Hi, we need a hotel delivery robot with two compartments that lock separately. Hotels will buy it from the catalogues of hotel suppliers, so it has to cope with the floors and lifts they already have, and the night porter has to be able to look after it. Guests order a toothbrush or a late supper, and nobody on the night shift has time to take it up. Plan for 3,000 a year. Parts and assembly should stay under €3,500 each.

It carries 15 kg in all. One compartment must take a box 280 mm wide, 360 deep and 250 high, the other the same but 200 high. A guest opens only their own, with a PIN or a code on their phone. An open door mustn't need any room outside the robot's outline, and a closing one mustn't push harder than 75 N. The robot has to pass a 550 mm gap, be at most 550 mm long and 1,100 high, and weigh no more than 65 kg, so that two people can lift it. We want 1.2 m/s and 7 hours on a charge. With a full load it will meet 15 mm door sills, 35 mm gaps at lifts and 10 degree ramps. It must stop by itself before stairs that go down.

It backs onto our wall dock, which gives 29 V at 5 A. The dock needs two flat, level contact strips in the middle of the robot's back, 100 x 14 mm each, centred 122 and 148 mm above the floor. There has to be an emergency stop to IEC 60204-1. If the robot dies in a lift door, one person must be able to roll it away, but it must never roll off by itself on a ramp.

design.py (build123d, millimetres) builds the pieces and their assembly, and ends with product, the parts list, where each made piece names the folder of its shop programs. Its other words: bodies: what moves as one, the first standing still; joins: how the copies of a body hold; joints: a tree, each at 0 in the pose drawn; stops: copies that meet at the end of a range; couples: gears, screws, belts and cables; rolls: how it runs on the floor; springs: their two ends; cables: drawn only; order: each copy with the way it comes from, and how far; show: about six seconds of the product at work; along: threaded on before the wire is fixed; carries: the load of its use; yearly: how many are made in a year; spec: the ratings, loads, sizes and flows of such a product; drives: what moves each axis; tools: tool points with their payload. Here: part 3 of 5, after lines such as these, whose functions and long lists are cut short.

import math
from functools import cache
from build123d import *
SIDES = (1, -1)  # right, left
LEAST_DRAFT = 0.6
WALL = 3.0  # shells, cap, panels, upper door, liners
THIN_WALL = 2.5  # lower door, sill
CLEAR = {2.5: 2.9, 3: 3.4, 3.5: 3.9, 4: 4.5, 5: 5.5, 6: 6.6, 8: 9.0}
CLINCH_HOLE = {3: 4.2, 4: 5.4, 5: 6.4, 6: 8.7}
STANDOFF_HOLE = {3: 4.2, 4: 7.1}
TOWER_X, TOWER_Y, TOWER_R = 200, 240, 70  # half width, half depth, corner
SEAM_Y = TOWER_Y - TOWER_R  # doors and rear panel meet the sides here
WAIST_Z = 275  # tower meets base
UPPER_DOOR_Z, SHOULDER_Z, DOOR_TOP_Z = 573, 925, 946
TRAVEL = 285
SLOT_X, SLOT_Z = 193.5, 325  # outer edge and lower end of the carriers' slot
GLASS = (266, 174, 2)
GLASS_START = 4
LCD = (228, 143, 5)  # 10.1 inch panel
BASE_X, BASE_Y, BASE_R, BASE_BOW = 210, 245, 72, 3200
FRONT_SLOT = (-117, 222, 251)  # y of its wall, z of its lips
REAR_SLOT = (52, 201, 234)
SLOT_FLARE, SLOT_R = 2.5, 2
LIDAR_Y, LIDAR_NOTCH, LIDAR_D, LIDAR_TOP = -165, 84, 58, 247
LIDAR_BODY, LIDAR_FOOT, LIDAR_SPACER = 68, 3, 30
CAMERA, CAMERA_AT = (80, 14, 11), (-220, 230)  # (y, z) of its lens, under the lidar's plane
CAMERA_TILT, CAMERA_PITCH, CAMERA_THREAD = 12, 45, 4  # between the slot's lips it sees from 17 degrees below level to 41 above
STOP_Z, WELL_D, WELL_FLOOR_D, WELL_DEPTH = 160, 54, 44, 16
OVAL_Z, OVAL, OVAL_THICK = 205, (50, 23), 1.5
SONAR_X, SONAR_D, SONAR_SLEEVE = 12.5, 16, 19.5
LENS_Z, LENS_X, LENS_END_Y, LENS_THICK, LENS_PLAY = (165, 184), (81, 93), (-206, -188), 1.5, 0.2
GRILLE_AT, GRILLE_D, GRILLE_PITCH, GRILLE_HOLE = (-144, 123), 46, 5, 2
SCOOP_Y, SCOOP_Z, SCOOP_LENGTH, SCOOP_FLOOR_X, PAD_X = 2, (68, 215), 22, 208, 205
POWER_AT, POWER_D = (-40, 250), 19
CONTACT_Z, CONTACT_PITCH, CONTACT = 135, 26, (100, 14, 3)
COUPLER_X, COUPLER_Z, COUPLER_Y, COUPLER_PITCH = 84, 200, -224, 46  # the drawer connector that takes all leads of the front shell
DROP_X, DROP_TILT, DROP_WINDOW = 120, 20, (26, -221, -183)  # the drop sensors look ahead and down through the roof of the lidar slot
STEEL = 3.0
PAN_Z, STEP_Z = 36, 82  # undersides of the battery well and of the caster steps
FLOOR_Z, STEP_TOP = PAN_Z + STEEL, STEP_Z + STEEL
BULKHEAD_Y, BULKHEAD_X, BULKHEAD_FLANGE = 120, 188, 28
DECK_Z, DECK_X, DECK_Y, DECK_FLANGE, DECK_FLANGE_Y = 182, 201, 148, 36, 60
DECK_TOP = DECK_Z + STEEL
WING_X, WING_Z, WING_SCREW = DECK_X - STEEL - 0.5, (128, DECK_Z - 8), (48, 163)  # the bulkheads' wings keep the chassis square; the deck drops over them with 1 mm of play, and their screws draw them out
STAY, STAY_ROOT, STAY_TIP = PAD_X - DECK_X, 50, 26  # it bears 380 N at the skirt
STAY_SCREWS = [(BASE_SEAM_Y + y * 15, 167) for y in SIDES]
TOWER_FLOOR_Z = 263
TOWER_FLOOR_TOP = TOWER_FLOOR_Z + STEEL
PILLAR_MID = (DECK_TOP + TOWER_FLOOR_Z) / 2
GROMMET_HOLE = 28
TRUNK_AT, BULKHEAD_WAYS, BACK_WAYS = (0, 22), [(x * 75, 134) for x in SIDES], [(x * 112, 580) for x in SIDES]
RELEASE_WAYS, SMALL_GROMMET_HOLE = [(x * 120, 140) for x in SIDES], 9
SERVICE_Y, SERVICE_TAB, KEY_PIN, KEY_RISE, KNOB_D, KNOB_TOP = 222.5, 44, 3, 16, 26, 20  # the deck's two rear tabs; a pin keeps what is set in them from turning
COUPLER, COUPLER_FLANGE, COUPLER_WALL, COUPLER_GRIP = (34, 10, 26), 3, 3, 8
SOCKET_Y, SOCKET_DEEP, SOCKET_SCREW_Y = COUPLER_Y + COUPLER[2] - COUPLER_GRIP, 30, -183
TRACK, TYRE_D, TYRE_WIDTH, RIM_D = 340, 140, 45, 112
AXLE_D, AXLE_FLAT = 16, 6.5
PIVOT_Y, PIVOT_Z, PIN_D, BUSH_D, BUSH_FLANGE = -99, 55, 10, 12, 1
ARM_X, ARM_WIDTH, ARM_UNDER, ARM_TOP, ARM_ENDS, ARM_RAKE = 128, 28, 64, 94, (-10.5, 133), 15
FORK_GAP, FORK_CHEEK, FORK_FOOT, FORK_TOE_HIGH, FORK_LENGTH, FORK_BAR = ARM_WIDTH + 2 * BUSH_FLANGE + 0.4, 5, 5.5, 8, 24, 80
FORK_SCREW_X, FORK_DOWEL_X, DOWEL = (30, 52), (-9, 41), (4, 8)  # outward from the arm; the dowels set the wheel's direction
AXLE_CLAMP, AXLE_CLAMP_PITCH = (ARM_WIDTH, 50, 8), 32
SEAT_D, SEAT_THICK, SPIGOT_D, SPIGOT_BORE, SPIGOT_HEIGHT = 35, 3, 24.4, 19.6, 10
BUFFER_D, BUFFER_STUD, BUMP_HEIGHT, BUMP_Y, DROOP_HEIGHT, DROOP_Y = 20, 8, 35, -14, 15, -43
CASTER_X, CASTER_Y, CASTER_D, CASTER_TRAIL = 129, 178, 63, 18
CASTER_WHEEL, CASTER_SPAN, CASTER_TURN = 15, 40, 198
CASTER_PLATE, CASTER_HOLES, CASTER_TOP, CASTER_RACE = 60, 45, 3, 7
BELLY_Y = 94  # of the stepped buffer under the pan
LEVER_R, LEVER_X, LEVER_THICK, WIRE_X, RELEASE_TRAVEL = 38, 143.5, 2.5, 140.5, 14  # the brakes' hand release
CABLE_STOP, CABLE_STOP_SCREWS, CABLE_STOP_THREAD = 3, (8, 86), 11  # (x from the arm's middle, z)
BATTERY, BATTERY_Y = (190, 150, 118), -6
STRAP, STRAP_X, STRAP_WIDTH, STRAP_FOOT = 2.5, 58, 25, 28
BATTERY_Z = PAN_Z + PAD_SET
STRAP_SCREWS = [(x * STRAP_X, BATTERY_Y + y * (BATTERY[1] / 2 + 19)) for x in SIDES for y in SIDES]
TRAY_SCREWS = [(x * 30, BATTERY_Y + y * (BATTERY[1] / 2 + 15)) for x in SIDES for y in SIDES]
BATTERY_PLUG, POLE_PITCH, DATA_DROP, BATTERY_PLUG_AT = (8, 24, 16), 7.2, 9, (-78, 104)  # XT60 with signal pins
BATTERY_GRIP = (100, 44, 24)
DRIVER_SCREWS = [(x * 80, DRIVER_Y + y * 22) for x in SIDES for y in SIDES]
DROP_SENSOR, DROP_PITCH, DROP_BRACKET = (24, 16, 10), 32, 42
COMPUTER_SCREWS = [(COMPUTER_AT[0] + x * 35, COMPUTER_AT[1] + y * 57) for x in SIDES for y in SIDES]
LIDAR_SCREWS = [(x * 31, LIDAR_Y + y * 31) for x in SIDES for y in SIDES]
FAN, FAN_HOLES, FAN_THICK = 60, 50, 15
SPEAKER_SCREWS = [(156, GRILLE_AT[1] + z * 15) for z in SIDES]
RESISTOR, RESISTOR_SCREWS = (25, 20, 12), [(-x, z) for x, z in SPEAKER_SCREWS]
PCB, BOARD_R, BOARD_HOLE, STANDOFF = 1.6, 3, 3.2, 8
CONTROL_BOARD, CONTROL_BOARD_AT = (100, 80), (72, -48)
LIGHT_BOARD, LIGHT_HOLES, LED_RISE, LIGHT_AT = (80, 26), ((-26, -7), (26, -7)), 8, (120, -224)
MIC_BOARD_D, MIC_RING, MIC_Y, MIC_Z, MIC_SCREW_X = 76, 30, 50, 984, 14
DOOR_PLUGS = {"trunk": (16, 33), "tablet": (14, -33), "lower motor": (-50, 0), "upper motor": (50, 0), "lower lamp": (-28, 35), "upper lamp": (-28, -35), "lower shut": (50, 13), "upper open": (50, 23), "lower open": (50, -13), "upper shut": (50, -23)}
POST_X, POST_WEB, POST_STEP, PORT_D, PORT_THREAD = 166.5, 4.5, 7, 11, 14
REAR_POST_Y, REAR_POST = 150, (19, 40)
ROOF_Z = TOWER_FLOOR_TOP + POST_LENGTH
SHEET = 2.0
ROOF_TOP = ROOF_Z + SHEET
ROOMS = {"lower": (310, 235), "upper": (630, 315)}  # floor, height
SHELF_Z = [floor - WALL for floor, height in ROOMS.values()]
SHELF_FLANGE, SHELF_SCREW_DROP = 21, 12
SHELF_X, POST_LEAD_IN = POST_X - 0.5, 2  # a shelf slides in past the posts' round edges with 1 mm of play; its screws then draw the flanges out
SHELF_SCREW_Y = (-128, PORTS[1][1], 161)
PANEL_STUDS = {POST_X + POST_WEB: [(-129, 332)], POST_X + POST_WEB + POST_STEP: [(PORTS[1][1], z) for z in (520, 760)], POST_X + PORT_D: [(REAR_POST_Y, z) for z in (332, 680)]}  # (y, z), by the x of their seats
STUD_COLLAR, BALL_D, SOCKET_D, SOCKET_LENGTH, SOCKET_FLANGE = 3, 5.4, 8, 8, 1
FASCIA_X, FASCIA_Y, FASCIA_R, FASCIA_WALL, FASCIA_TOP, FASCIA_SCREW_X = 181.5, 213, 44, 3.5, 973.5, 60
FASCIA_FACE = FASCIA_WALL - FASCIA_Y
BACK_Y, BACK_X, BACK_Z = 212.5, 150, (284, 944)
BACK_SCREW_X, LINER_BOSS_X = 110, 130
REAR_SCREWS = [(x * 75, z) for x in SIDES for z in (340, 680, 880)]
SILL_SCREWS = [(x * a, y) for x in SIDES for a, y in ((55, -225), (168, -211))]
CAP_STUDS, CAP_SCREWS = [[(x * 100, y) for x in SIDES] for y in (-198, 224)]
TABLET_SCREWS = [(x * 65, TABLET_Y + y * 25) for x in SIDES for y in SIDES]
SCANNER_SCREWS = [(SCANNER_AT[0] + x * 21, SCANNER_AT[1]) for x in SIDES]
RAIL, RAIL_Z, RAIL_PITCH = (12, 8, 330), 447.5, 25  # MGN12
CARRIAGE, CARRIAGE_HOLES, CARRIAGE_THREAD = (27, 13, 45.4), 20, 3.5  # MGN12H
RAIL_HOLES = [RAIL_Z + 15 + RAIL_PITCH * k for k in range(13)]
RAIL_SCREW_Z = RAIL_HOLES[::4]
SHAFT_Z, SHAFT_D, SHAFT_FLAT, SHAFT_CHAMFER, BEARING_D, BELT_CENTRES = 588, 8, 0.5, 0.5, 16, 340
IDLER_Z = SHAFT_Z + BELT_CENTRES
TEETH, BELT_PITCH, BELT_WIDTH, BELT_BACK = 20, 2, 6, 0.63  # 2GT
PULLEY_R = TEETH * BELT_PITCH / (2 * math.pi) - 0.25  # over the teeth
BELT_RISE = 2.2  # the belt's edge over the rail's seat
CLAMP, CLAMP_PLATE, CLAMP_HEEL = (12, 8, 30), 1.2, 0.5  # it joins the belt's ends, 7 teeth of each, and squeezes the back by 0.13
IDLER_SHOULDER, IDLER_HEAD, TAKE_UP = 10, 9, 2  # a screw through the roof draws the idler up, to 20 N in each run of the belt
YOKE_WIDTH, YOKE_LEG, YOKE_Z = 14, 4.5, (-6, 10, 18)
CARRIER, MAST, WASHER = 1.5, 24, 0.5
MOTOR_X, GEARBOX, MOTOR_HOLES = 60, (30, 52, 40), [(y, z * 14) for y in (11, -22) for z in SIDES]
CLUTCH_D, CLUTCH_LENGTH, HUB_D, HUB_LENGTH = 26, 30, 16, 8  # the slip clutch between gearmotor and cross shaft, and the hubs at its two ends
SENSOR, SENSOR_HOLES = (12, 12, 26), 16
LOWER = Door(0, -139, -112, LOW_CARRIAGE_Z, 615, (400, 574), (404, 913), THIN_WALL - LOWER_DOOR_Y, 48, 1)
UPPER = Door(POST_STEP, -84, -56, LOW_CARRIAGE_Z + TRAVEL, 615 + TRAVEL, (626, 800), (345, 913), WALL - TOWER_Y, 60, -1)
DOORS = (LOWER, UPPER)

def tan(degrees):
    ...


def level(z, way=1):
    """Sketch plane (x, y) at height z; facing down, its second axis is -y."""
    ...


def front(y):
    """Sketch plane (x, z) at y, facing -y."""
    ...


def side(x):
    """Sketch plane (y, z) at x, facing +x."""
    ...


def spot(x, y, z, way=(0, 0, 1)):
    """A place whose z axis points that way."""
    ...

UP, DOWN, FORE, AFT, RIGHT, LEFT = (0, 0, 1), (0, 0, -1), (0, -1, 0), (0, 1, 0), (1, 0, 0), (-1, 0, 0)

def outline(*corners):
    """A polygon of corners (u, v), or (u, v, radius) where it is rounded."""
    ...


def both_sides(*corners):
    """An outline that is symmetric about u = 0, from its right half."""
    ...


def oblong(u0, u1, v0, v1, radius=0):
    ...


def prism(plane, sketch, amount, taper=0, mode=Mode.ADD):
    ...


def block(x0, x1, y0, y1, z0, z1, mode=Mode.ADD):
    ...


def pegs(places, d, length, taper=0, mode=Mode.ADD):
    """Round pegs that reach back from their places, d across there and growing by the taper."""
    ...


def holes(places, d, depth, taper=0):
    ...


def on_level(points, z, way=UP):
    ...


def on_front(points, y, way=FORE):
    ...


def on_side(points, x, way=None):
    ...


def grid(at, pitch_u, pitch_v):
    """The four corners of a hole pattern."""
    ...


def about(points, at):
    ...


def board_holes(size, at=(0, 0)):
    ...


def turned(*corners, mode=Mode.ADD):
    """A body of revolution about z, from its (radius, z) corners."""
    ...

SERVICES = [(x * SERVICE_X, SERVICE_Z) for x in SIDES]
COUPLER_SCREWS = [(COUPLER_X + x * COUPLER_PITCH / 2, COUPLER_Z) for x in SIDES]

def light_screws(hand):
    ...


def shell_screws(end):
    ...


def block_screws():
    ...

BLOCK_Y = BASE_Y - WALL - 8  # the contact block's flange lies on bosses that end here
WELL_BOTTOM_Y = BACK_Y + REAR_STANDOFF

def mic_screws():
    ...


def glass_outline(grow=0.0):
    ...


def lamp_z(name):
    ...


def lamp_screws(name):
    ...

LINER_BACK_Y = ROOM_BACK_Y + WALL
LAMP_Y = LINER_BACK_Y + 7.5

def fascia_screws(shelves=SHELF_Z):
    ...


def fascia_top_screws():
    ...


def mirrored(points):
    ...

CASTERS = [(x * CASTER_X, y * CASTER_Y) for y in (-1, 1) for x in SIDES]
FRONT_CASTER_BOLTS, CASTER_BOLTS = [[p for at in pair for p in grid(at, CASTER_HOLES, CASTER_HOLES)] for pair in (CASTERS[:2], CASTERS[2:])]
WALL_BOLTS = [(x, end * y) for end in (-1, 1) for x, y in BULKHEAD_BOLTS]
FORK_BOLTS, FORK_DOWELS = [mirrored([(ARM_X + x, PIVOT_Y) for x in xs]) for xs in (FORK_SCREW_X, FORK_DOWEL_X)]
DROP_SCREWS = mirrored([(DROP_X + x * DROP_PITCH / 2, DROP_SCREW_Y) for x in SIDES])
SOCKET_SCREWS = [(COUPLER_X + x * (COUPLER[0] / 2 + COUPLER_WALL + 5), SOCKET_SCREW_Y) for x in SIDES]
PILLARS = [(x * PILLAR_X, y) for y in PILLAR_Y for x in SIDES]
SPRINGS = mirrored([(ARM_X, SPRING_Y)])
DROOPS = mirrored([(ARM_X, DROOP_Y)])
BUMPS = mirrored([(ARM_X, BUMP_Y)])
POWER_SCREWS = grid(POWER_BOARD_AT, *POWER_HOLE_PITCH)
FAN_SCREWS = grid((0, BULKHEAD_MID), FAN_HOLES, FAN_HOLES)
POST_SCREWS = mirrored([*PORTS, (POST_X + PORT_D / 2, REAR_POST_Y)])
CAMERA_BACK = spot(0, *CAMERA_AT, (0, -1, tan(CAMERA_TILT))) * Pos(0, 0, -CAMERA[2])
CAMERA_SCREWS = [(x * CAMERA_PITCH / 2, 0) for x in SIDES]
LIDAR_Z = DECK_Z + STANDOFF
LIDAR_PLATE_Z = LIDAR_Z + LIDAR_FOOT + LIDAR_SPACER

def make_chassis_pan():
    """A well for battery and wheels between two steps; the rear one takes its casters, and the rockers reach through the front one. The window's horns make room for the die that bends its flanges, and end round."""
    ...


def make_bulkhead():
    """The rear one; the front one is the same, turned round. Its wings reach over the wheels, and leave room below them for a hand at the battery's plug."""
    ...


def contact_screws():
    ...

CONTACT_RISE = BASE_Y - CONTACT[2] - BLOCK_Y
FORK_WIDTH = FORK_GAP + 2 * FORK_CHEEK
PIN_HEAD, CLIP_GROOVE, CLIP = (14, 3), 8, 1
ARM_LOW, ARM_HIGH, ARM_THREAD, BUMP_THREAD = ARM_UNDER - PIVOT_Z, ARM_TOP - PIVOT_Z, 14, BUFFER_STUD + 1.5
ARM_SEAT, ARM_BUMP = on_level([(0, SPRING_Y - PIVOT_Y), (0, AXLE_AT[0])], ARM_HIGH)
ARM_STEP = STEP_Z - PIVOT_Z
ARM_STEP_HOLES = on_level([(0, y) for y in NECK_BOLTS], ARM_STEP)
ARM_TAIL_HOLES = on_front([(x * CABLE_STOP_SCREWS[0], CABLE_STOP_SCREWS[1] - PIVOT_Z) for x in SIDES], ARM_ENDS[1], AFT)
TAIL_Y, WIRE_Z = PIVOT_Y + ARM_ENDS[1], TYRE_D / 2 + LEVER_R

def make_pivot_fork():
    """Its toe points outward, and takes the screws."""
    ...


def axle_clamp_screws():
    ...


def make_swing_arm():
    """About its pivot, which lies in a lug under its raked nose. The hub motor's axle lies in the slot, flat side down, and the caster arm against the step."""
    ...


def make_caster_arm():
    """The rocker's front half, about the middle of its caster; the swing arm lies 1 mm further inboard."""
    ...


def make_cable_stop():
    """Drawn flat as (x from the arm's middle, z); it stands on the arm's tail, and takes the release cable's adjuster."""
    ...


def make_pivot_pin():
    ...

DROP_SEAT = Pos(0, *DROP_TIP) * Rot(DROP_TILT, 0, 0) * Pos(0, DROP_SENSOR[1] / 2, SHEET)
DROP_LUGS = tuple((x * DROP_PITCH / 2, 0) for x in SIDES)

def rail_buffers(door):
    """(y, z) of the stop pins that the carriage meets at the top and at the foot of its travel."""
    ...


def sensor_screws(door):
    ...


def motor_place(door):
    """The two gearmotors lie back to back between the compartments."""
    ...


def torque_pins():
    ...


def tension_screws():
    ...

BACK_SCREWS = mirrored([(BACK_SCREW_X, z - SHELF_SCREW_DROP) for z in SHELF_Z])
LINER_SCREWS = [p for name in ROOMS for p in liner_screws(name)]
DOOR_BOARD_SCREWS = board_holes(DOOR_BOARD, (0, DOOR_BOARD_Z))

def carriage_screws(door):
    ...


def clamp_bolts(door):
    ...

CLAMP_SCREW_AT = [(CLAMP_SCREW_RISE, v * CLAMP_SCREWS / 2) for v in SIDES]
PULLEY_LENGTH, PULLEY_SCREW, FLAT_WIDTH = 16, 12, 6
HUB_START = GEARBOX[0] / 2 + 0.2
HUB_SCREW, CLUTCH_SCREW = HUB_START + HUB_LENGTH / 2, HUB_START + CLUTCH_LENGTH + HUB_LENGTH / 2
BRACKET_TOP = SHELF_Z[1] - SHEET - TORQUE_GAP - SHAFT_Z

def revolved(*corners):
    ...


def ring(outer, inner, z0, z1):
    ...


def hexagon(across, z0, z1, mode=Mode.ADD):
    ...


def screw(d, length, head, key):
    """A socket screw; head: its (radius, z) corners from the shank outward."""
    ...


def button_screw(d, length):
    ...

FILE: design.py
def make_panel_socket():
    """Like its stud, about the seat on the post."""
    mouth, r = STUD_COLLAR + SOCKET_FLANGE, SOCKET_D / 2
    return revolved((2.8, STUD_COLLAR), (r + 1.5, STUD_COLLAR), (r + 1.5, mouth), (r, mouth), (r, mouth + SOCKET_LENGTH), (BALL_D / 2, mouth + SOCKET_LENGTH), (BALL_D / 2, 7.2), (2.1, 6.1), (2.1, mouth))


@cache
def make_lidar_spacer():
    with BuildPart() as spacer:
        hexagon(5.5, 0, LIDAR_SPACER)
        pegs([spot(0, 0, 0)], 3, 8)
        holes([spot(0, 0, LIDAR_SPACER)], 3, 8)
    return spacer.part


def make_dowel():
    r, length = DOWEL[0] / 2, DOWEL[1]
    return revolved((0, 0), (r - 0.4, 0), (r, 0.4), (r, length - 0.4), (r - 0.4, length), (0, length))


@cache
def lock_nut(d, across, flats, high):
    with BuildPart() as part:
        hexagon(across, 0, flats)
        turned((0, flats), (0.47 * across, flats), (0.4 * across, high), (0, high))
        holes([spot(0, 0, high)], d, high)
    return part.part


@cache
def nut(d, across, high):
    with BuildPart() as part:
        hexagon(across, 0, high)
        holes([spot(0, 0, high)], d, high)
    return part.part


def clinch_nut(d):
    body, high = {3: (6.3, 1.5), 4: (7.9, 2), 5: (8.7, 2), 6: (11, 4)}[d]
    return revolved((d / 2, -0.9), (CLINCH_HOLE[d] / 2, -0.9), (CLINCH_HOLE[d] / 2, 0), (body / 2, 0), (body / 2, high), (d / 2, high))


def standoff(d, length):
    return ring(STANDOFF_HOLE[d], d, 0, length)


def buffer(d, high, thread, stud):
    return revolved((0, -stud), (thread / 2, -stud), (thread / 2, 0), (d / 2, 0), (d / 2, high), (0, high))


def grommet(sheet, hole=GROMMET_HOLE, lip=1.5):
    r = hole / 2
    return revolved((r - 2, 1.5), (r + 1.5, 1.5), (r + 1.5, 0), (r, 0), (r, -sheet), (r + lip, -sheet), (r + lip, -sheet - 1.5), (r - 2, -sheet - 1.5))


@cache
def cable_clip(wide, high, rise):
    """A saddle on a sticky foot; the cables run along y, at that rise, and snap in through the slit."""
    top = rise + high / 2 + 1.2
    with BuildPart() as clip:
        block(-wide / 2 - 3, wide / 2 + 3, -6, 6, 0, 1.5)
        prism(front(3), oblong(-wide / 2 - 1.2, wide / 2 + 1.2, 0, top), 6)
        prism(front(3), oblong(-wide / 2, wide / 2, rise - high / 2, rise + high / 2, 1), 6, mode=Mode.SUBTRACT)
        block(-0.5, 0.5, -3, 3, rise, top, Mode.SUBTRACT)
    return clip.part


def side_clip():
    return cable_clip(7.5, 3.2, SIDE_CHASE_X - UPPER.seat_x)


@cache
def make_clip():
    with BuildPart() as clip:
        turned((CLIP_GROOVE / 2, 0), (8, 0), (8, CLIP), (CLIP_GROOVE / 2, CLIP))
        prism(level(0), both_sides((3.3, 0), (3.5, 7.2), (8, 7.2), (8, 9)), CLIP, mode=Mode.SUBTRACT)
    return clip.part


def make_bush():
    return revolved((PIN_D / 2, -10), (BUSH_D / 2, -10), (BUSH_D / 2, 0), (9, 0), (9, BUSH_FLANGE), (PIN_D / 2, BUSH_FLANGE))


# ---------------------------------------------------------------- bought units

AXLE_SHOULDER = ARM_X + ARM_WIDTH / 2 - TRACK / 2


@cache
def make_hub_stator():
    """Axle and wound core."""
    end, r = AXLE_SHOULDER - ARM_WIDTH - 2, AXLE_D / 2 - 0.02
    with BuildPart() as stator:
        turned((0, end), (r - 0.5, end), (r, end + 0.5), (r, AXLE_SHOULDER), (10, AXLE_SHOULDER), (10, -13), (14, -13), (14, -11), (48, -11), (48, 11), (30, 11), (30, -5), (14, -5), (14, 13), (10, 13), (10, 19), (0, 19))
        block(-AXLE_D, AXLE_D, -AXLE_D, -AXLE_FLAT, end, AXLE_SHOULDER, Mode.SUBTRACT)
    return stator.part


def make_hub_brake():
    """Springs hold it on, and its coil lifts it."""
    return ring(59, 28, -5, 12.5)

@cache
def make_brake_lever():
    """It turns on the axle's shoulder."""
    z = LEVER_X - TRACK / 2
    with BuildPart() as lever:
        with BuildSketch(level(z)):
            Circle(15)
            add(both_sides((7, 0), (4.5, LEVER_R + 5, 4)))
            Circle(10.05, mode=Mode.SUBTRACT)
        extrude(amount=LEVER_THICK)
        pegs([spot(0, LEVER_R, z)], 5, LEVER_X - WIRE_X + 1.5)
    return lever.part


@cache
def make_cable_adjuster():
    """Its collar lies on z = 0, and the sheath ends in its cup.."""
    return revolved((1, -6), (2.5, -6), (2.5, 0), (4, 0), (4, 10), (2.1, 10), (2.1, 4), (1, 4))


def make_hub_rotor():
    half, r = TYRE_WIDTH / 2, RIM_D / 2
    return revolved((10.05, -half), (r, -half, 1), (r, half, 1), (r - 8, half), (r - 10, half - 1.5), (20, half - 1.5), (18, half), (0, half), (0, 19.5), (10.05, 19.5), (10.05, 13.1), (20, 13.1), (22, 17), (48.5, 17), (48.5, -17), (22, -17), (20, -13.1), (10.05, -13.1))


def make_tyre():
    half, r = TYRE_WIDTH / 2, TYRE_D / 2
    tread = [corner for z in (-8, 8) for corner in ((r, z - 1.5), (r - 2, z - 1), (r - 2, z + 1), (r, z + 1.5))]
    return revolved((RIM_D / 2, 1 - half), (RIM_D / 2 + 2, -half), (r, -half, 6), *tread, (r, half, 6), (RIM_D / 2 + 2, half), (RIM_D / 2, half - 1))


@cache
def make_caster_plate():
    """Like the fork, about the floor under the swivel axis.."""
    under, race = STEP_Z - CASTER_TOP, STEP_Z - CASTER_TOP - CASTER_RACE
    with BuildPart() as plate:
        prism(level(under), oblong(-CASTER_PLATE / 2, CASTER_PLATE / 2, -CASTER_PLATE / 2, CASTER_PLATE / 2, 5), CASTER_TOP)
        turned((0, under), (18, under), (18, race), (6, race), (6, race - 12), (8, race - 12), (8, race - 15), (0, race - 15))
        holes(on_level(grid((0, 0), CASTER_HOLES, CASTER_HOLES), STEP_Z), CLEAR[6], CASTER_TOP)
    return plate.part


@cache
def make_caster_fork():
    top, half, axle = STEP_Z - CASTER_TOP - CASTER_RACE - 0.05, (CASTER_SPAN - CASTER_WHEEL) / 2 - 0.3, (CASTER_TRAIL, CASTER_D / 2)
    with BuildPart() as fork:
        with BuildSketch(side(0)):
            with Locations(axle):
                Circle(CASTER_D / 2 - 6)
            add(outline((-13, top - 5), (-13, axle[1] + 10), (-4, axle[1] - 12), axle, (axle[0] + 18, axle[1] + 18), (14, top - 5)))
        extrude(amount=half, both=True)
        pegs([spot(0, 0, top)], 36, 6)
        turned((0, top), (6.05, top), (6.05, top - 11.9), (8.1, top - 11.9), (8.1, top - 15.2), (0, top - 15.2), mode=Mode.SUBTRACT)
        holes([spot(half, *axle, RIGHT)], 8.1, 2 * half)
    return fork.part


def make_caster_wheels():
    """Both wheels on their axle, along z."""
    near, far, r = (CASTER_SPAN - CASTER_WHEEL) / 2, (CASTER_SPAN + CASTER_WHEEL) / 2, CASTER_D / 2
    half = [(4, near), (r, near, 4), (r, far, 4), (r - 7, far), (r - 8, far - 2), (10, far - 2), (8, far), (0, far)]
    return revolved(*[(c[0], -c[1], *c[2:]) for c in half[::-1]], *half)


@cache
def unit(size, lugs=(), hole=0.0, lug=2.0, radius=3):
    """A boxed unit standing on z = 0, with a foot plate that reaches its screws."""
    with BuildPart() as box:
        prism(level(0), oblong(-size[0] / 2, size[0] / 2, -size[1] / 2, size[1] / 2, radius), size[2])
        if lugs:
            u, v = (max(abs(p[k]) for p in lugs) + 1.2 * hole for k in (0, 1))
            prism(level(0), oblong(-u, u, -v, v, 2), lug)
            holes(on_level(lugs, lug), hole, lug)
    return box.part


@cache
def finned(size, lugs):
    """A unit whose top is a heat sink.."""
    with BuildPart() as box:
        add(unit(size, lugs, CLEAR[3], 3.0))
        with Locations((0, 0, size[2])):
            with GridLocations(8, 0, round(size[0] / 8) - 3, 1):
                Box(5, size[1], 14, mode=Mode.SUBTRACT)
    return box.part


BATTERY_SOCKET = spot(BATTERY_PLUG_AT[0], BATTERY_Y + BATTERY[1] / 2 - BATTERY_PLUG[2] / 2, BATTERY_PLUG_AT[1], AFT)


def make_battery():
    """In its place, with the socket in its back and a handle sunk in its underside.."""
    (long, wide, deep), under = BATTERY_GRIP, level(BATTERY_Z)
    with BuildPart() as battery:
        add(Pos(0, BATTERY_Y, BATTERY_Z) * unit(BATTERY, radius=5))
        fillet(battery.faces().sort_by(Axis.Z)[-1].edges(), 3)
        prism(under, oblong(-long / 2, long / 2, BATTERY_Y - wide / 2, BATTERY_Y + wide / 2, 8), deep, mode=Mode.SUBTRACT)
        prism(under, oblong(-long / 2, long / 2, BATTERY_Y - 5, BATTERY_Y + 5), 6)
        add(BATTERY_SOCKET * unit(BATTERY_PLUG, radius=1), mode=Mode.SUBTRACT)
    return battery.part


def make_battery_plug():
    """Its housing."""
    with BuildPart() as plug:
        add(unit(BATTERY_PLUG, radius=1))
        holes(on_level([(0, v * POLE_PITCH / 2) for v in SIDES], BATTERY_PLUG[2]), 4.8, BATTERY_PLUG[2])
        holes([spot(0, DATA_DROP, BATTERY_PLUG[2])], 3.2, BATTERY_PLUG[2])
    return plug.part


LIDAR_WINDOW = 7


def make_lidar():
    with BuildPart() as lidar:
        add(unit((56, 56, LIDAR_FOOT), about(LIDAR_SCREWS, (0, LIDAR_Y)), CLEAR[3], LIDAR_FOOT))
        neck, top = FRONT_SLOT[1] + 2 - LIDAR_Z, LIDAR_TOP - LIDAR_WINDOW - LIDAR_Z
        turned((0, LIDAR_FOOT), (LIDAR_BODY / 2, LIDAR_FOOT), (LIDAR_BODY / 2, neck, 2), (LIDAR_D / 2 - 5, neck), (LIDAR_D / 2 - 5, neck + 4), (LIDAR_D / 2, neck + 4), (LIDAR_D / 2, top), (0, top))
    return lidar.part


def make_lidar_window():
    return revolved((0, 0), (LIDAR_D / 2, 0), (LIDAR_D / 2, LIDAR_WINDOW, 1.5), (0, LIDAR_WINDOW))


def make_depth_camera():
    """Its back lies on z = 0; two lenses and a projector look along z."""
    with BuildPart() as camera:
        add(unit(CAMERA))
        holes(on_level([(x, 0) for x in (-25, 0, 25)], CAMERA[2]), 6, 0.5)
        holes(on_level(CAMERA_SCREWS, 0, DOWN), 3, CAMERA_THREAD)
    return camera.part


STOP_TRAVEL, STOP_HEAD = 4, 30


def make_stop_body():
    return revolved((0, -15), (11, -15), (11, 0), (14.5, 0), (14.5, 4), (6, 4), (6, -2), (7.1, -2), (7.1, -8 - 0.05), (0, -8 - 0.05))


def make_stop_head():
    r = STOP_HEAD / 2
    return revolved((0, -4), (7, -4), (7, -2), (5.95, -2), (5.95, 4 + STOP_TRAVEL), (r, 4 + STOP_TRAVEL), (r, WELL_DEPTH - 1.5, 2.5), (r / 2, WELL_DEPTH), (0, WELL_DEPTH))


def make_stop_contacts():
    with BuildPart() as contacts:
        pegs([spot(0, 0, -WALL)], 30, 14)
        block(-15, 15, -17, 17, -WALL - 42, -WALL - 14)
        holes([spot(0, 0, -WALL)], 22, 13)
    return contacts.part


SERVICE_BACK, SERVICE_BEZEL = 34, 3


@cache
def service_body(bore, deep):
    """Of the main switch or the brake release: a bezel with its key pin on z = 0, an M22 barrel, and a room for the knob's stem.."""
    with BuildPart() as body:
        turned((0, -SERVICE_BACK), (9, -SERVICE_BACK), (9, -12), (11, -12), (11, 0), (18, 0), (18, SERVICE_BEZEL), (4.05, SERVICE_BEZEL), (4.05, 0), (bore / 2, 0), (bore / 2, -deep), (0, -deep))
        pegs([spot(0, -KEY_RISE, 0)], KEY_PIN, STEEL - 0.5)
    return body.part


def make_switch_knob():
    with BuildPart() as knob:
        turned((0, -3), (6, -3), (6, -0.05), (4, -0.05), (4, SERVICE_BEZEL + 0.2), (KNOB_D / 2, SERVICE_BEZEL + 0.2), (KNOB_D / 2, 8, 1), (0, 8))
        prism(level(8), oblong(-4, 4, 2 - KNOB_D / 2, KNOB_D / 2 - 2, 3), KNOB_TOP - 8)
    return knob.part


def make_release_knob():
    """Pulled out, it stays until it is pushed back.."""
    collar = -RELEASE_TRAVEL
    return revolved((0, collar - 8), (6, collar - 8), (6, collar), (4, collar), (4, KNOB_TOP - 6), (KNOB_D / 2, KNOB_TOP - 6, 1.5), (KNOB_D / 2, KNOB_TOP, 3), (0, KNOB_TOP))


def make_belly_buffer():
    return revolved((0, -BUFFER_STUD), (3, -BUFFER_STUD), (3, 0), (14, 0), (14, 7, 1), (9, 7), (9, 17, 1.5), (0, 17))


def make_shell_plug():
    """Its flange lies on z = 0, and its nose is tapered.."""
    w, h, long = COUPLER
    with BuildPart() as plug:
        add(unit((w, h, long - 2), about(COUPLER_SCREWS, (COUPLER_X, COUPLER_Z)), CLEAR[3], COUPLER_FLANGE, 1))
        prism(level(long - 2), oblong(-w / 2, w / 2, -h / 2, h / 2), 2, 30)
    return plug.part


def make_shell_socket():
    """In its place on the deck."""
    w, h, mouth = COUPLER[0] / 2 + 0.2, COUPLER[1] / 2 + 0.2, Pos(COUPLER_X, COUPLER_Z)
    with BuildPart() as socket:
        block(COUPLER_X - w - COUPLER_WALL, COUPLER_X + w + COUPLER_WALL, SOCKET_Y, SOCKET_Y + SOCKET_DEEP, DECK_TOP, COUPLER_Z + h + COUPLER_WALL)
        prism(level(DECK_TOP), oblong(SOCKET_SCREWS[1][0] - 4, SOCKET_SCREWS[0][0] + 4, SOCKET_SCREW_Y - 5, SOCKET_SCREW_Y + 5, 2), 3)
        holes(on_level(SOCKET_SCREWS, DECK_TOP + 3), CLEAR[3], 3)
        prism(front(SOCKET_Y), mouth * oblong(-w, w, -h, h), -COUPLER_GRIP - 2, mode=Mode.SUBTRACT)
        loft([front(SOCKET_Y + run) * mouth * oblong(-w - flare, w + flare, -h - flare, h + flare) for run, flare in ((0, 2), (3, 0))], ruled=True, mode=Mode.SUBTRACT)
    return socket.part


@cache
def make_drop_sensor():
    """Its foot lies on z = 0."""
    with BuildPart() as sensor:
        add(unit(DROP_SENSOR, DROP_LUGS, CLEAR[3], 3.0, 1))
        holes(on_front([(x * 5, DROP_SENSOR[2] / 2) for x in SIDES], -DROP_SENSOR[1] / 2), 7, 0.5)
    return sensor.part


def make_power_button():
    r = POWER_D / 2
    return revolved((0, -22), (r - 3, -22), (r - 3, -12), (r, -12), (r, 0), (r + 1.5, 0), (r + 1, 1.2), (r - 1.5, 1.2), (r - 1.5, 0.7), (0, 0.7))


def make_jack():
    return revolved((0, -13), (3.25, -13), (3.25, -8), (4, -8), (4, 0), (5, 0), (5, 2), (2.8, 2), (2.8, -7), (1, -7), (1, 0), (0, 0))


def make_speaker():
    """Its foot lies on z = 0, and it sounds toward +x.."""
    with BuildPart() as speaker:
        block(9, 36, -24, 24, 0, 48)
        block(-6, 9, -24, 24, 0, 3)
        holes(on_level([(0, z - GRILLE_AT[1]) for x, z in SPEAKER_SCREWS], 3), CLEAR[3], 3)
        holes([spot(36, 0, 24, RIGHT)], 42, 5, 60)
    return speaker.part


def make_fan():
    with BuildPart() as fan:
        prism(level(0), oblong(-FAN / 2, FAN / 2, -FAN / 2, FAN / 2, 4), FAN_THICK)
        holes([spot(0, 0, FAN_THICK)], FAN - 3, FAN_THICK)
        pegs([spot(0, 0, FAN_THICK - 1)], 26, FAN_THICK - 1)
        for angle in (0, 90):
            Box(FAN, 3, 2, rotation=(0, 0, angle), align=(Align.CENTER, Align.CENTER, Align.MIN))
        with Locations((0, 0, 8)):
            with PolarLocations(19, 7):
                Box(16, 12, 1, rotation=(35, 0, 0))
        holes(on_level(grid((0, 0), FAN_HOLES, FAN_HOLES), FAN_THICK), CLEAR[3], FAN_THICK)
    return fan.part


def make_screen():
    with BuildPart() as screen:
        prism(level(0), glass_outline(), -GLASS[2])
        block(-LCD[0] / 2, LCD[0] / 2, GLASS_START + 6, GLASS_START + 6 + LCD[1], -GLASS[2], -GLASS[2] - LCD[2])
    return screen.part


@cache
def make_rail():
    """Its seat lies on x = 0, and its lower end on z = 0.."""
    w, h = RAIL[0] / 2, RAIL[1]
    places = on_side([(0, z - RAIL_Z) for z in RAIL_HOLES], h)
    with BuildPart() as rail:
        block(0, h, -w, w, 0, RAIL[2])
        for y in SIDES:
            block(h - 3.5, h - 1.5, y * w, y * (w - 1), 0, RAIL[2], Mode.SUBTRACT)
        holes(places, 6, 4.5)
        holes(places, 3.5, h)
    return rail.part


@cache
def make_carriage():
    w, h, half = RAIL[0] / 2 + 0.05, RAIL[1], CARRIAGE[2] / 2
    with BuildPart() as carriage:
        block(3, CARRIAGE[1], -CARRIAGE[0] / 2, CARRIAGE[0] / 2, -half, half)
        block(0, h + 0.05, -w, w, -half, half, Mode.SUBTRACT)
        for y in SIDES:
            block(h - 3.45, h - 1.55, y * w, y * (w - 1), -half, half)
        holes(on_side(grid((0, 0), CARRIAGE_HOLES, CARRIAGE_HOLES), CARRIAGE[1]), 3, CARRIAGE_THREAD)
    return carriage.part


def toothed_wheel(z0, z1):
    """A 2GT wheel's teeth."""
    with BuildSketch() as wheel:
        Circle(PULLEY_R)
        with PolarLocations(PULLEY_R - 0.15, TEETH):
            Circle(0.6, mode=Mode.SUBTRACT)
    prism(level(z0), wheel.sketch, z1 - z0)


BELT_LANE = (BELT_RISE - 0.2, BELT_RISE + BELT_WIDTH + 0.4)


@cache
def make_pulley():
    """z runs outward from the rail's seat."""
    with BuildPart() as pulley:
        turned((0, 1), (5, 1), (5, 1.3), (8, 1.3), (8, BELT_LANE[0]), (0, BELT_LANE[0]))
        toothed_wheel(*BELT_LANE)
        pegs([spot(0, 0, 1 + PULLEY_LENGTH)], 16, 1 + PULLEY_LENGTH - BELT_LANE[1])
        holes([spot(0, 0, 1 + PULLEY_LENGTH)], SHAFT_D, PULLEY_LENGTH)
        holes([spot(0, 8, 1 + PULLEY_SCREW, AFT)], 3, 8)
    return pulley.part


@cache
def make_idler():
    with BuildPart() as idler:
        turned((0, 0.1), (3.5, 0.1), (3.5, 1), (8, 1), (8, BELT_LANE[0]), (0, BELT_LANE[0]))
        toothed_wheel(*BELT_LANE)
        turned((0, BELT_LANE[1]), (8, BELT_LANE[1]), (8, 9.6), (3.5, 9.6), (3.5, 9.9), (0, 9.9))
        holes([spot(0, 0, 10)], 5, 10)
    return idler.part


def make_idler_screw():
    return screw(4, YOKE_LEG, ((2.47, 0), (2.47, IDLER_SHOULDER), (IDLER_HEAD / 2, IDLER_SHOULDER), (IDLER_HEAD / 2, IDLER_SHOULDER + 3.5)), 3)


@cache
def make_belt():
    with BuildPart() as belt:
        with BuildSketch(level(BELT_RISE)):
            with Locations((0, BELT_CENTRES / 2)):
                SlotCenterToCenter(BELT_CENTRES, 2 * (PULLEY_R + BELT_BACK), rotation=90)
                SlotCenterToCenter(BELT_CENTRES, 2 * PULLEY_R, rotation=90, mode=Mode.SUBTRACT)
        extrude(amount=BELT_WIDTH)
    return belt.part


@cache
def make_gearmotor():
    """About its output axis, which is x.."""
    half, nose_y = GEARBOX[0] / 2, 20 - GEARBOX[1]
    with BuildPart() as case:
        prism(side(-half), oblong(nose_y, 20, -GEARBOX[2] / 2, GEARBOX[2] / 2, 4), GEARBOX[0])
        pegs([spot(0, nose_y, 0, AFT)], 29, 44)
        pegs([spot(0, nose_y - 44, 0, AFT)], 26, 8)
        holes([spot(half, 0, 0, RIGHT)], 14, GEARBOX[0])
        holes([spot(5, 0, 0, RIGHT)], 31, 10)
        holes(on_side(MOTOR_HOLES, half), 4, 8)
    return case.part


@cache
def make_gearmotor_output():
    """Hollow shaft with its worm wheel and hub, along z."""
    half, bore, r, end = GEARBOX[0] / 2, SHAFT_D / 2 + 0.02, HUB_D / 2, -HUB_START - HUB_LENGTH
    with BuildPart() as output:
        turned((bore, half), (6.95, half), (6.95, 4.9), (15, 4.9), (15, -4.9), (6.95, -4.9), (6.95, -HUB_START), (r, -HUB_START), (r, end), (bore, end))
        block(-r, r, r - SHAFT_FLAT, r, -HUB_START, end, Mode.SUBTRACT)
    return output.part


CLUTCH_PLATES = (-HUB_START - HUB_LENGTH - 4, -HUB_START - CLUTCH_LENGTH + 4, CLUTCH_D / 2 - 2)  # from, to and radius of its friction pack


@cache
def make_clutch_housing():
    """Like the gearmotor's output, on whose hub it sits."""
    (near, far, pack), r, seat, end = CLUTCH_PLATES, HUB_D / 2, -HUB_START - HUB_LENGTH, 0.2 - HUB_START - CLUTCH_LENGTH
    with BuildPart() as housing:
        turned((r, -HUB_START - 0.5), (CLUTCH_D / 2, -HUB_START - 0.5), (CLUTCH_D / 2, end), (r + 0.05, end), (r + 0.05, far), (pack + 0.05, far), (pack + 0.05, near), (5, near), (5, seat), (r, seat))
        holes([spot(0, CLUTCH_D / 2, -HUB_SCREW, AFT)], 3, CLUTCH_D / 2)
    return housing.part


@cache
def make_clutch_hub():
    (near, far, pack), r, end = CLUTCH_PLATES, HUB_D / 2, -HUB_START - CLUTCH_LENGTH - HUB_LENGTH
    with BuildPart() as hub:
        turned((SHAFT_D / 2, near), (pack, near), (pack, far), (r, far), (r, end), (SHAFT_D / 2, end))
        holes([spot(0, r, -CLUTCH_SCREW, AFT)], 3, r)
    return hub.part


@cache
def make_end_switch():
    places = on_level([(0, v * SENSOR_HOLES / 2) for v in SIDES], SENSOR[0])
    with BuildPart() as switch:
        block(-SENSOR[1] / 2, SENSOR[1] / 2, -SENSOR[2] / 2, SENSOR[2] / 2, 0, SENSOR[0])
        holes(places, 6, 4)
        holes(places, CLEAR[3], SENSOR[0])
    return switch.part


# ---------------------------------------------------------------- where the copies lie; right before left, lower door before upper


def outward(hand, x, y, z):
    """A place on that side, with z pointing out and y up."""
    return spot(hand * x, y, z, (hand, 0, 0)) * Rot(0, 0, 90 - 90 * hand)


def both_posts(points, x):
    return [outward(hand, x, y, z) for hand in SIDES for y, z in points]


def inward(places):
    return [p * Rot(180, 0, 0) for p in places]


def raised(places, height):
    return [p * Pos(0, 0, height) for p in places]


LANES = [(door, hand) for door in DOORS for hand in SIDES]
BOARD_Z = {"power": STEP_Z + STANDOFF, "control": DECK_Z + STANDOFF, "door": BACK_Y + STANDOFF}
CONTACT_BLOCK = spot(0, BLOCK_Y, CONTACT_Z, AFT)
SWIVELS = [Pos(x, y, 0) * Rot(0, 0, CASTER_TURN) for x, y in CASTERS]
ARMS = [Pos(hand * ARM_X, PIVOT_Y, PIVOT_Z) for hand in SIDES]
WHEELS = [outward(hand, TRACK / 2, 0, TYRE_D / 2) for hand in SIDES]
CASTER_ARMS = [Pos(x, y, ARM_TOP if x < 0 else STEP_Z) * Rot(0, 180 if x < 0 else 0, 0) for x, y in CASTERS[:2]]
RELEASE, MAIN_SWITCH = on_front(SERVICES, SERVICE_Y, AFT)
DROP_SEATS = [Pos(hand * DROP_X, 0, 0) * DROP_SEAT for hand in SIDES]
SLOT_FLOOR_RISE = SLOT_FLARE / (FRONT_SLOT[0] + WALL + BASE_Y + 1)
SHELL_CLIPS = [spot(0, WALL - BASE_Y, 120, AFT) * Rot(0, 0, 90), spot(-186, -150, FRONT_SLOT[1] - WALL + SLOT_FLOOR_RISE * (BASE_Y + 1 - 150), (0, SLOT_FLOOR_RISE, -1))]
AXLE_CLAMP_Z = TYRE_D / 2 - AXLE_FLAT - AXLE_CLAMP[2]
SEATS = on_level(SPRINGS, ARM_TOP) + on_level(SPRINGS, DECK_Z, DOWN)
LIGHTS = [spot(hand * LIGHT_AT[0], LIGHT_AT[1] + PCB, sum(LENS_Z) / 2 - LED_RISE, FORE) for hand in SIDES] + [spot(0, LAMP_Y + PCB, lamp_z(name) - LED_RISE, FORE) for name in ROOMS]
PULLEYS = [outward(hand, door.seat_x, door.belt_y, SHAFT_Z) for door, hand in LANES]
IDLERS = [outward(hand, door.seat_x, door.belt_y, IDLER_Z) for door, hand in LANES]
OUTPUTS = [motor_place(door) * spot(0, 0, 0, RIGHT) * Rot(0, 0, 180) for door in DOORS]
CLAMP_PLATES = [spot(hand * door.seat_x, door.belt_y - PULLEY_R - CLAMP_HEEL, door.clamp_z, FORE) * Rot(0, 0, 90 - 90 * hand) for door, hand in LANES]
CARRIAGE_SEATS, CLAMP_SEATS = ([p for door in DOORS for p in both_posts(points(door), door.carrier_x + CARRIER)] for points in (carriage_screws, clamp_bolts))
PANEL_SEATS = [outward(hand, x, y, z) for hand in SIDES for x, points in PANEL_STUDS.items() for y, z in points]


def shelf_sides(xs):
    """The side screws of both shelves, at the x that is given for each of the three rows."""
    return [outward(hand, x, y, z - SHELF_SCREW_DROP) for z in SHELF_Z for hand in SIDES for x, y in zip(xs, SHELF_SCREW_Y) if x]


DOOR_BOSSES = [p for door in DOORS for p in on_front(mirrored(door.bosses), door.boss_y, AFT)]
CHASE_Y, SIDE_CHASE_X = BOARD_Z["door"] + 5.5, 182.5  # where the cables run, behind the back plate and beside the right post
RISER_X, SWITCH_LEAD_Z, POST_CLIP_Y = -137, 951, -40
DECK_CHASE = (140, DECK_TOP + SIDE_CHASE_X - UPPER.seat_x)  # (x, z) of the stop button's lead
AERIAL_X, AERIAL_Z = (-60, 0, 60), 967
AERIAL_Y = TOWER_Y - WALL - (AERIAL_Z + WALL - SHOULDER_Z) * tan(LEAST_DRAFT)

AT = {
    "Droop nut": on_level(DROOPS, PAN_Z, DOWN),
    "Strap nut": on_level(STRAP_SCREWS, PAN_Z, DOWN),
    "Tray nut": on_level(TRAY_SCREWS, FLOOR_Z),
    "Caster nut": on_level(CASTER_BOLTS, STEP_TOP),
    "Pan standoff": on_level(POWER_SCREWS, STEP_Z),
    "Bulkhead": [Rot(0, 0, 180), Rot(0, 0, 0)],
    "Bulkhead nut": on_level(WALL_BOLTS, STEP_TOP + STEEL) + on_level(WALL_BOLTS, DECK_Z - STEEL, DOWN),
    "Bulkhead bolt": on_level(WALL_BOLTS, STEP_Z, DOWN),
    "Deck bolt": on_level(WALL_BOLTS, DECK_TOP),
    "Wing screw": both_posts(mirrored([WING_SCREW]), DECK_X),
    "Base grommet": [spot(x, end * BULKHEAD_Y, z, (0, -end, 0)) for end in (-1, 1) for x, z in BULKHEAD_WAYS] + [spot(*TRUNK_AT, DECK_TOP), spot(*TRUNK_AT, TOWER_FLOOR_TOP)],
    "Caster plate": on_level(CASTERS, 0),
    "Caster fork": SWIVELS,
    "Caster wheels": [p * spot(0, CASTER_TRAIL, CASTER_D / 2, RIGHT) for p in SWIVELS],
    "Caster bolt": on_level(CASTER_BOLTS, STEP_Z - CASTER_TOP, DOWN),
    "Front caster bolt": on_level(FRONT_CASTER_BOLTS, STEP_Z - CASTER_TOP, DOWN),
    "Caster arm": CASTER_ARMS,
    "Caster arm bolt": [arm * p for arm in ARMS for p in raised(ARM_STEP_HOLES, ARM_HIGH - ARM_STEP)],
    "Cable stop": [spot(hand * ARM_X, TAIL_Y + CABLE_STOP / 2, 0, FORE) * Rot(0, 90 - 90 * hand, 0) for hand in SIDES],
    "Cable stop screw": [arm * p for arm in ARMS for p in raised(ARM_TAIL_HOLES, CABLE_STOP)],
    "Cable adjuster": on_front(mirrored([(WIRE_X, WIRE_Z)]), TAIL_Y + CABLE_STOP, AFT),
    "Belly nut": [spot(0, BELLY_Y, FLOOR_Z)],
    "Belly buffer": [spot(0, BELLY_Y, PAN_Z, DOWN)],
    "Main switch nut": [MAIN_SWITCH * spot(0, 0, -STEEL, DOWN)],
    "Brake release nut": [RELEASE * spot(0, 0, -STEEL, DOWN)],
    "Pivot fork": [Pos(hand * ARM_X, PIVOT_Y, FLOOR_Z) * Rot(0, 0, 90 - 90 * hand) for hand in SIDES],
    "Fork dowel": on_level(FORK_DOWELS, PAN_Z + DOWEL[1], DOWN),
    "Fork nut": on_level(FORK_BOLTS, PAN_Z, DOWN),
    "Fork bolt": on_level(FORK_BOLTS, FLOOR_Z + FORK_TOE_HIGH),
    "Swing arm": ARMS,
    "Pivot bush": [p * outward(x, ARM_WIDTH / 2, 0, 0) for p in ARMS for x in SIDES],
    "Pivot pin": both_posts([(PIVOT_Y, PIVOT_Z)], ARM_X + FORK_WIDTH / 2),
    "Pivot clip": [p * Rot(0, 0, 180) for p in both_posts([(PIVOT_Y, PIVOT_Z)], ARM_X - FORK_WIDTH / 2 - 0.2 - CLIP)],
    "Hub motor axle": WHEELS,
    "Hub motor brake": WHEELS,
    "Hub brake lever": WHEELS,
    "Hub motor rotor": WHEELS,
    "Tyre": WHEELS,
    "Axle clamp": on_level(mirrored([(ARM_X, 0)]), AXLE_CLAMP_Z),
    "Axle bolt": on_level(mirrored([(ARM_X, PIVOT_Y + y) for x, y in axle_clamp_screws()]), AXLE_CLAMP_Z, DOWN),
    "Spring seat": SEATS,
    "Seat screw": raised(SEATS, SEAT_THICK),
    "Seat nut": on_level(SPRINGS, DECK_TOP),
    "Bump buffer": [p * ARM_BUMP for p in ARMS] + on_level(BUMPS, DECK_Z, DOWN),
    "Bump nut": on_level(BUMPS, DECK_TOP),
    "Droop buffer": on_level(DROOPS, FLOOR_Z),
    "Suspension spring": on_level(SPRINGS, ARM_TOP + SEAT_THICK),
    "Battery strap": on_level(mirrored([(STRAP_X, BATTERY_Y)]), FLOOR_Z),
    "Strap screw": on_level(STRAP_SCREWS, FLOOR_Z + STRAP),
    "Tray screw": on_level(TRAY_SCREWS, PAN_Z - STEEL, DOWN),
    "Driver screw": on_level(DRIVER_SCREWS, STEP_TOP + 3),
    "Drop bracket": [Pos(hand * DROP_X, 0, 0) for hand in SIDES],
    "Drop bracket screw": on_level(DROP_SCREWS, TOWER_FLOOR_TOP + SHEET),
    "Drop sensor": DROP_SEATS,
    "Drop sensor screw": [seat * p for seat in DROP_SEATS for p in on_level(DROP_LUGS, 3)],
    "Small grommet": on_front(RELEASE_WAYS, BULKHEAD_Y + STEEL, AFT),
    "Socket screw": on_level(SOCKET_SCREWS, DECK_TOP + 3),
    "Plug screw": on_front(COUPLER_SCREWS, COUPLER_Y + COUPLER_FLANGE, AFT),
    "Shell clip": SHELL_CLIPS,
    "Power board screw": on_level(POWER_SCREWS, BOARD_Z["power"] + PCB),
    "Fan screw": on_front(FAN_SCREWS, BULKHEAD_Y + STEEL + FAN_THICK, AFT),
    "Speaker screw": on_front(SPEAKER_SCREWS, -BULKHEAD_Y - STEEL - 3),
    "Resistor screw": on_front(RESISTOR_SCREWS, -BULKHEAD_Y - STEEL - 3),
    "Deck standoff": on_level(LIDAR_SCREWS + board_holes(CONTROL_BOARD, CONTROL_BOARD_AT), DECK_Z),
    "Shell stay": [spot(x, 0, 0, RIGHT) for x in (DECK_X, -DECK_X - STAY)],
    "Stay screw": inward(both_posts(STAY_SCREWS, DECK_X - STEEL)),
    "Pillar": [Pos(x, y, PILLAR_MID) * Rot(0, 0 if y < 0 else 180, 0) for x, y in PILLARS],
    "Pillar bolt": on_level(PILLARS, DECK_Z, DOWN),
    "Tower bolt": on_level(PILLARS, TOWER_FLOOR_TOP),
    "Computer screw": on_level(COMPUTER_SCREWS, DECK_TOP + 3),
    "Control board screw": on_level(board_holes(CONTROL_BOARD, CONTROL_BOARD_AT), BOARD_Z["control"] + PCB),
    "Lidar spacer": on_level(LIDAR_SCREWS, LIDAR_Z + LIDAR_FOOT),
    "Lidar screw": on_level(LIDAR_SCREWS, LIDAR_PLATE_Z + SHEET),

    "Camera screw": [CAMERA_BACK * p for p in on_level(CAMERA_SCREWS, -STEEL, DOWN)],
    "Deck clip": on_level([(DECK_CHASE[0], y) for y in (-55, 90)], DECK_TOP),
    "Ultrasonic head": on_front(mirrored([(SONAR_X, OVAL_Z)]), -BASE_Y),
    "Light board": LIGHTS,
    "Light screw": on_front(light_screws(1) + light_screws(-1), LIGHT_AT[1] + PCB, AFT),
    "Charging contact": [CONTACT_BLOCK * Pos(0, v * CONTACT_PITCH / 2, CONTACT_RISE + CONTACT[2]) for v in SIDES],
    "Contact screw": [CONTACT_BLOCK * p for p in on_level(contact_screws(), CONTACT_RISE + CONTACT[2])],
    "Contact nut": [CONTACT_BLOCK * p for p in on_level(contact_screws(), CONTACT_RISE - WALL, DOWN)],
    "Block screw": on_front(block_screws(), BLOCK_Y - WALL),
    "Shell screw": on_front(shell_screws(-1), FRONT_SLOT[0]) + on_front(shell_screws(1), REAR_SLOT[0], AFT),
    "Side screw": both_posts([(SCOOP_Y, z) for z in SCOOP_Z], SCOOP_FLOOR_X),
    "Rear post": [Pos(hand * POST_X, REAR_POST_Y, 0) * Rot(0, 0, 90 - 90 * hand) for hand in SIDES],
    "Foot screw": on_level(POST_SCREWS, TOWER_FLOOR_Z, DOWN),
    "Roof screw": on_level(POST_SCREWS, ROOF_TOP),
    "Shelf": [Pos(0, 0, z) for z in SHELF_Z],
    "Shelf nut": [p for z in SHELF_Z for x, y, way in ((FASCIA_SCREW_X, FASCIA_FACE + SHEET, AFT), (BACK_SCREW_X, BACK_Y - SHEET, FORE)) for p in on_front(mirrored([(x, z - SHELF_SCREW_DROP)]), y, way)],
    "Shelf side nut": inward(shelf_sides([SHELF_X - SHEET] * 3)),
    "Shelf screw": shelf_sides((LOWER.seat_x, None, LOWER.seat_x)),
    "Long shelf screw": shelf_sides((None, UPPER.seat_x, None)),
    "Torque pin": on_level(torque_pins(), SHELF_Z[1], DOWN),
    "Torque bush": on_level(torque_pins(), SHAFT_Z + BRACKET_TOP),
    "Motor bracket": [motor_place(door) for door in DOORS],
    "Gearmotor": [motor_place(door) for door in DOORS],
    "Gearmotor output": OUTPUTS,
    "Motor screw": [motor_place(door) * p for door in DOORS for p in on_side(MOTOR_HOLES, GEARBOX[0] / 2 + SHEET)],
    "Slip clutch housing": OUTPUTS,
    "Slip clutch hub": OUTPUTS,
    "Hub set screw": [p * spot(0, HUB_D / 2 - SHAFT_FLAT + 4, -HUB_SCREW, AFT) for p in OUTPUTS],
    "Clutch set screw": [p * spot(0, SHAFT_D / 2 - SHAFT_FLAT + 4, -CLUTCH_SCREW, AFT) for p in OUTPUTS],
    "Bearing outer ring": PULLEYS,
    "Bearing inner ring": PULLEYS,
    "Pulley": PULLEYS,
    "Pulley set screw": [p * spot(0, SHAFT_D / 2 - SHAFT_FLAT + 4, 1 + PULLEY_SCREW, AFT) for p in PULLEYS],
    "Idler": IDLERS,
    "Idler screw": inward(raised(IDLERS, IDLER_SHOULDER)),
    "Idler yoke": IDLERS,
    "Tension screw": on_level(tension_screws(), ROOF_TOP),
    "Belt": PULLEYS,
    "Rail": [Pos(hand * door.seat_x, door.rail_y, RAIL_Z) * Rot(0, 0, 90 - 90 * hand) for door, hand in LANES],
    "Carriage": [Pos(hand * door.seat_x, door.rail_y, door.carriage_z) * Rot(0, 0, 90 - 90 * hand) for door, hand in LANES],
    "Rail screw": [p for door in DOORS for p in both_posts([(door.rail_y, z) for z in RAIL_SCREW_Z], door.seat_x + RAIL[1] - 4.5)],
    "Rail buffer": [p for door in DOORS for p in both_posts(rail_buffers(door), door.seat_x)],
    "Belt clamp": [Pos(hand * door.seat_x, door.belt_y - PULLEY_R, door.clamp_z) * Rot(0, 90 - 90 * hand, 0) for door, hand in LANES],
    "Clamp plate": CLAMP_PLATES,
    "Clamp screw": [plate * p for plate in CLAMP_PLATES for p in on_level(CLAMP_SCREW_AT, CLAMP_PLATE)],
    "End switch": [outward(1, door.seat_x, door.rail_y, z) for door in DOORS for z in door.sensor_z],
    "End switch screw": [p for door in DOORS for p in on_side(sensor_screws(door), door.seat_x + SENSOR[0] - 4)],
    "Door insert": DOOR_BOSSES,
    "Door screw": raised(DOOR_BOSSES, CARRIER),
    "Carriage washer": CARRIAGE_SEATS,
    "Carriage screw": raised(CARRIAGE_SEATS, WASHER),
    "Clamp bolt": CLAMP_SEATS,
    "Post clip": [outward(1, UPPER.seat_x, POST_CLIP_Y, z) * Rot(0, 0, 90) for z in (UPPER.sensor_z[0], LOWER.sensor_z[0], SWITCH_LEAD_Z)],
    "Door buffer": on_level(mirrored([(SLOT_X - 4.3, 7.5 - SEAM_Y)]), SLOT_Z),
    "Roof nut": on_level(TABLET_SCREWS + SCANNER_SCREWS, ROOF_Z, DOWN),
    "Roof flange nut": on_front(fascia_top_screws(), FASCIA_FACE + SHEET, AFT),
    "Roof unit screw": on_level(TABLET_SCREWS + SCANNER_SCREWS, ROOF_TOP + 2),
    "Fascia screw": on_front(fascia_screws(), -FASCIA_Y),
    "Fascia top screw": on_front(fascia_top_screws(), -FASCIA_Y),
    "Sill screw": on_level(SILL_SCREWS, TOWER_FLOOR_Z, DOWN),
    "Edge strip": [Pos(0, 0, (WAIST_Z + SHOULDER_Z) / 2) * Rot(0, 90 - 90 * hand, 0) for hand in SIDES],
    "Panel stud": PANEL_SEATS,
    "Panel socket": PANEL_SEATS,
    "Lamp window": [spot(0, LINER_BACK_Y, lamp_z(name), AFT) for name in ROOMS],
    "Lamp screw": on_front([p for name in ROOMS for p in lamp_screws(name)], LAMP_Y + PCB, AFT),
    "Panel standoff": on_front(REAR_SCREWS, BACK_Y, AFT),
    "Door board standoff": on_front(DOOR_BOARD_SCREWS, BACK_Y, AFT),
    "Door board screw": on_front(DOOR_BOARD_SCREWS, BOARD_Z["door"] + PCB, AFT),
    "Back grommet": on_front(BACK_WAYS, BACK_Y + SHEET, AFT),
    "Back clip": on_front([(x, z) for x, heights in ((DOOR_PLUGS["trunk"][0], (340, 440)), (DOOR_PLUGS["tablet"][0], (700, 830)), (RISER_X, (400, 700, 840))) for z in heights], BACK_Y + SHEET, AFT),
    "Back screw": on_front(BACK_SCREWS, BACK_Y + SHEET, AFT),
    "Liner screw": on_front(LINER_SCREWS, BACK_Y + SHEET, AFT),
    "Microphone screw": on_level(mic_screws(), MIC_Z - PCB, DOWN),
    "Aerial": [spot(x, AERIAL_Y, AERIAL_Z, (0, -1, -tan(LEAST_DRAFT))) for x in AERIAL_X],
    "Cap screw": on_level(CAP_SCREWS, ROOF_Z, DOWN),
    "Cap stud": on_level(CAP_STUDS, ROOF_TOP, DOWN),
    "Rear screw": on_front(REAR_SCREWS, WELL_BOTTOM_Y + THIN_WALL, AFT),
}
DOOR_BUFFER = (8, 11, UPPER.plate_z[0] - TRAVEL - SLOT_Z - 1)  # it closes the foot of the slot; the stop pins take the door

if __name__ == "__main__":
    assembly = Compound(children=[
        Location() * make_chassis_pan(),  # Chassis pan-1
        *[p * clinch_nut(6) for p in AT["Droop nut"]],  # Droop nut
        *[p * clinch_nut(5) for p in AT["Strap nut"]],  # Strap nut
        *[p * clinch_nut(5) for p in AT["Tray nut"]],  # Tray nut
        *[p * clinch_nut(6) for p in AT["Caster nut"]],  # Caster nut
        *[p * standoff(3, STANDOFF) for p in AT["Pan standoff"]],  # Pan standoff
        *[p * make_bulkhead() for p in AT["Bulkhead"]],  # Bulkhead
        *[p * clinch_nut(6) for p in AT["Bulkhead nut"]],  # Bulkhead nut
        *[p * button_screw(6, 12) for p in AT["Bulkhead bolt"]],  # Bulkhead bolt
        *[p * grommet(STEEL) for p in AT["Base grommet"]],  # Base grommet
        *[p * grommet(STEEL, SMALL_GROMMET_HOLE, 0.7) for p in AT["Small grommet"]],  # Small grommet
        *[p * make_caster_plate() for p in AT["Caster plate"]],  # Caster plate
        *[p * make_caster_fork() for p in AT["Caster fork"]],  # Caster fork
        *[p * make_caster_wheels() for p in AT["Caster wheels"]],  # Caster wheels
        *[p * button_screw(6, 10) for p in AT["Caster bolt"]],  # Caster bolt
        *[p * button_screw(6, 12) for p in AT["Front caster bolt"]],  # Front caster bolt
        *[p * make_caster_arm() for p in AT["Caster arm"]],  # Caster arm
        *[p * button_screw(6, 25) for p in AT["Caster arm bolt"]],  # Caster arm bolt
        *[p * make_pivot_fork() for p in AT["Pivot fork"]],  # Pivot fork
        *[p * make_dowel() for p in AT["Fork dowel"]],  # Fork dowel
        *[p * clinch_nut(6) for p in AT["Fork nut"]],  # Fork nut
        *[p * button_screw(6, 16) for p in AT["Fork bolt"]],  # Fork bolt
        *[p * make_swing_arm() for p in AT["Swing arm"]],  # Swing arm
        *[p * make_bush() for p in AT["Pivot bush"]],  # Pivot bush
        *[p * make_pivot_pin() for p in AT["Pivot pin"]],  # Pivot pin
        *[p * make_clip() for p in AT["Pivot clip"]],  # Pivot clip
        *[p * make_hub_stator() for p in AT["Hub motor axle"]],  # Hub motor axle
        *[p * make_hub_brake() for p in AT["Hub motor brake"]],  # Hub motor brake
        *[p * make_brake_lever() for p in AT["Hub brake lever"]],  # Hub brake lever
        *[p * make_cable_stop() for p in AT["Cable stop"]],  # Cable stop
        *[p * button_screw(5, 12) for p in AT["Cable stop screw"]],  # Cable stop screw
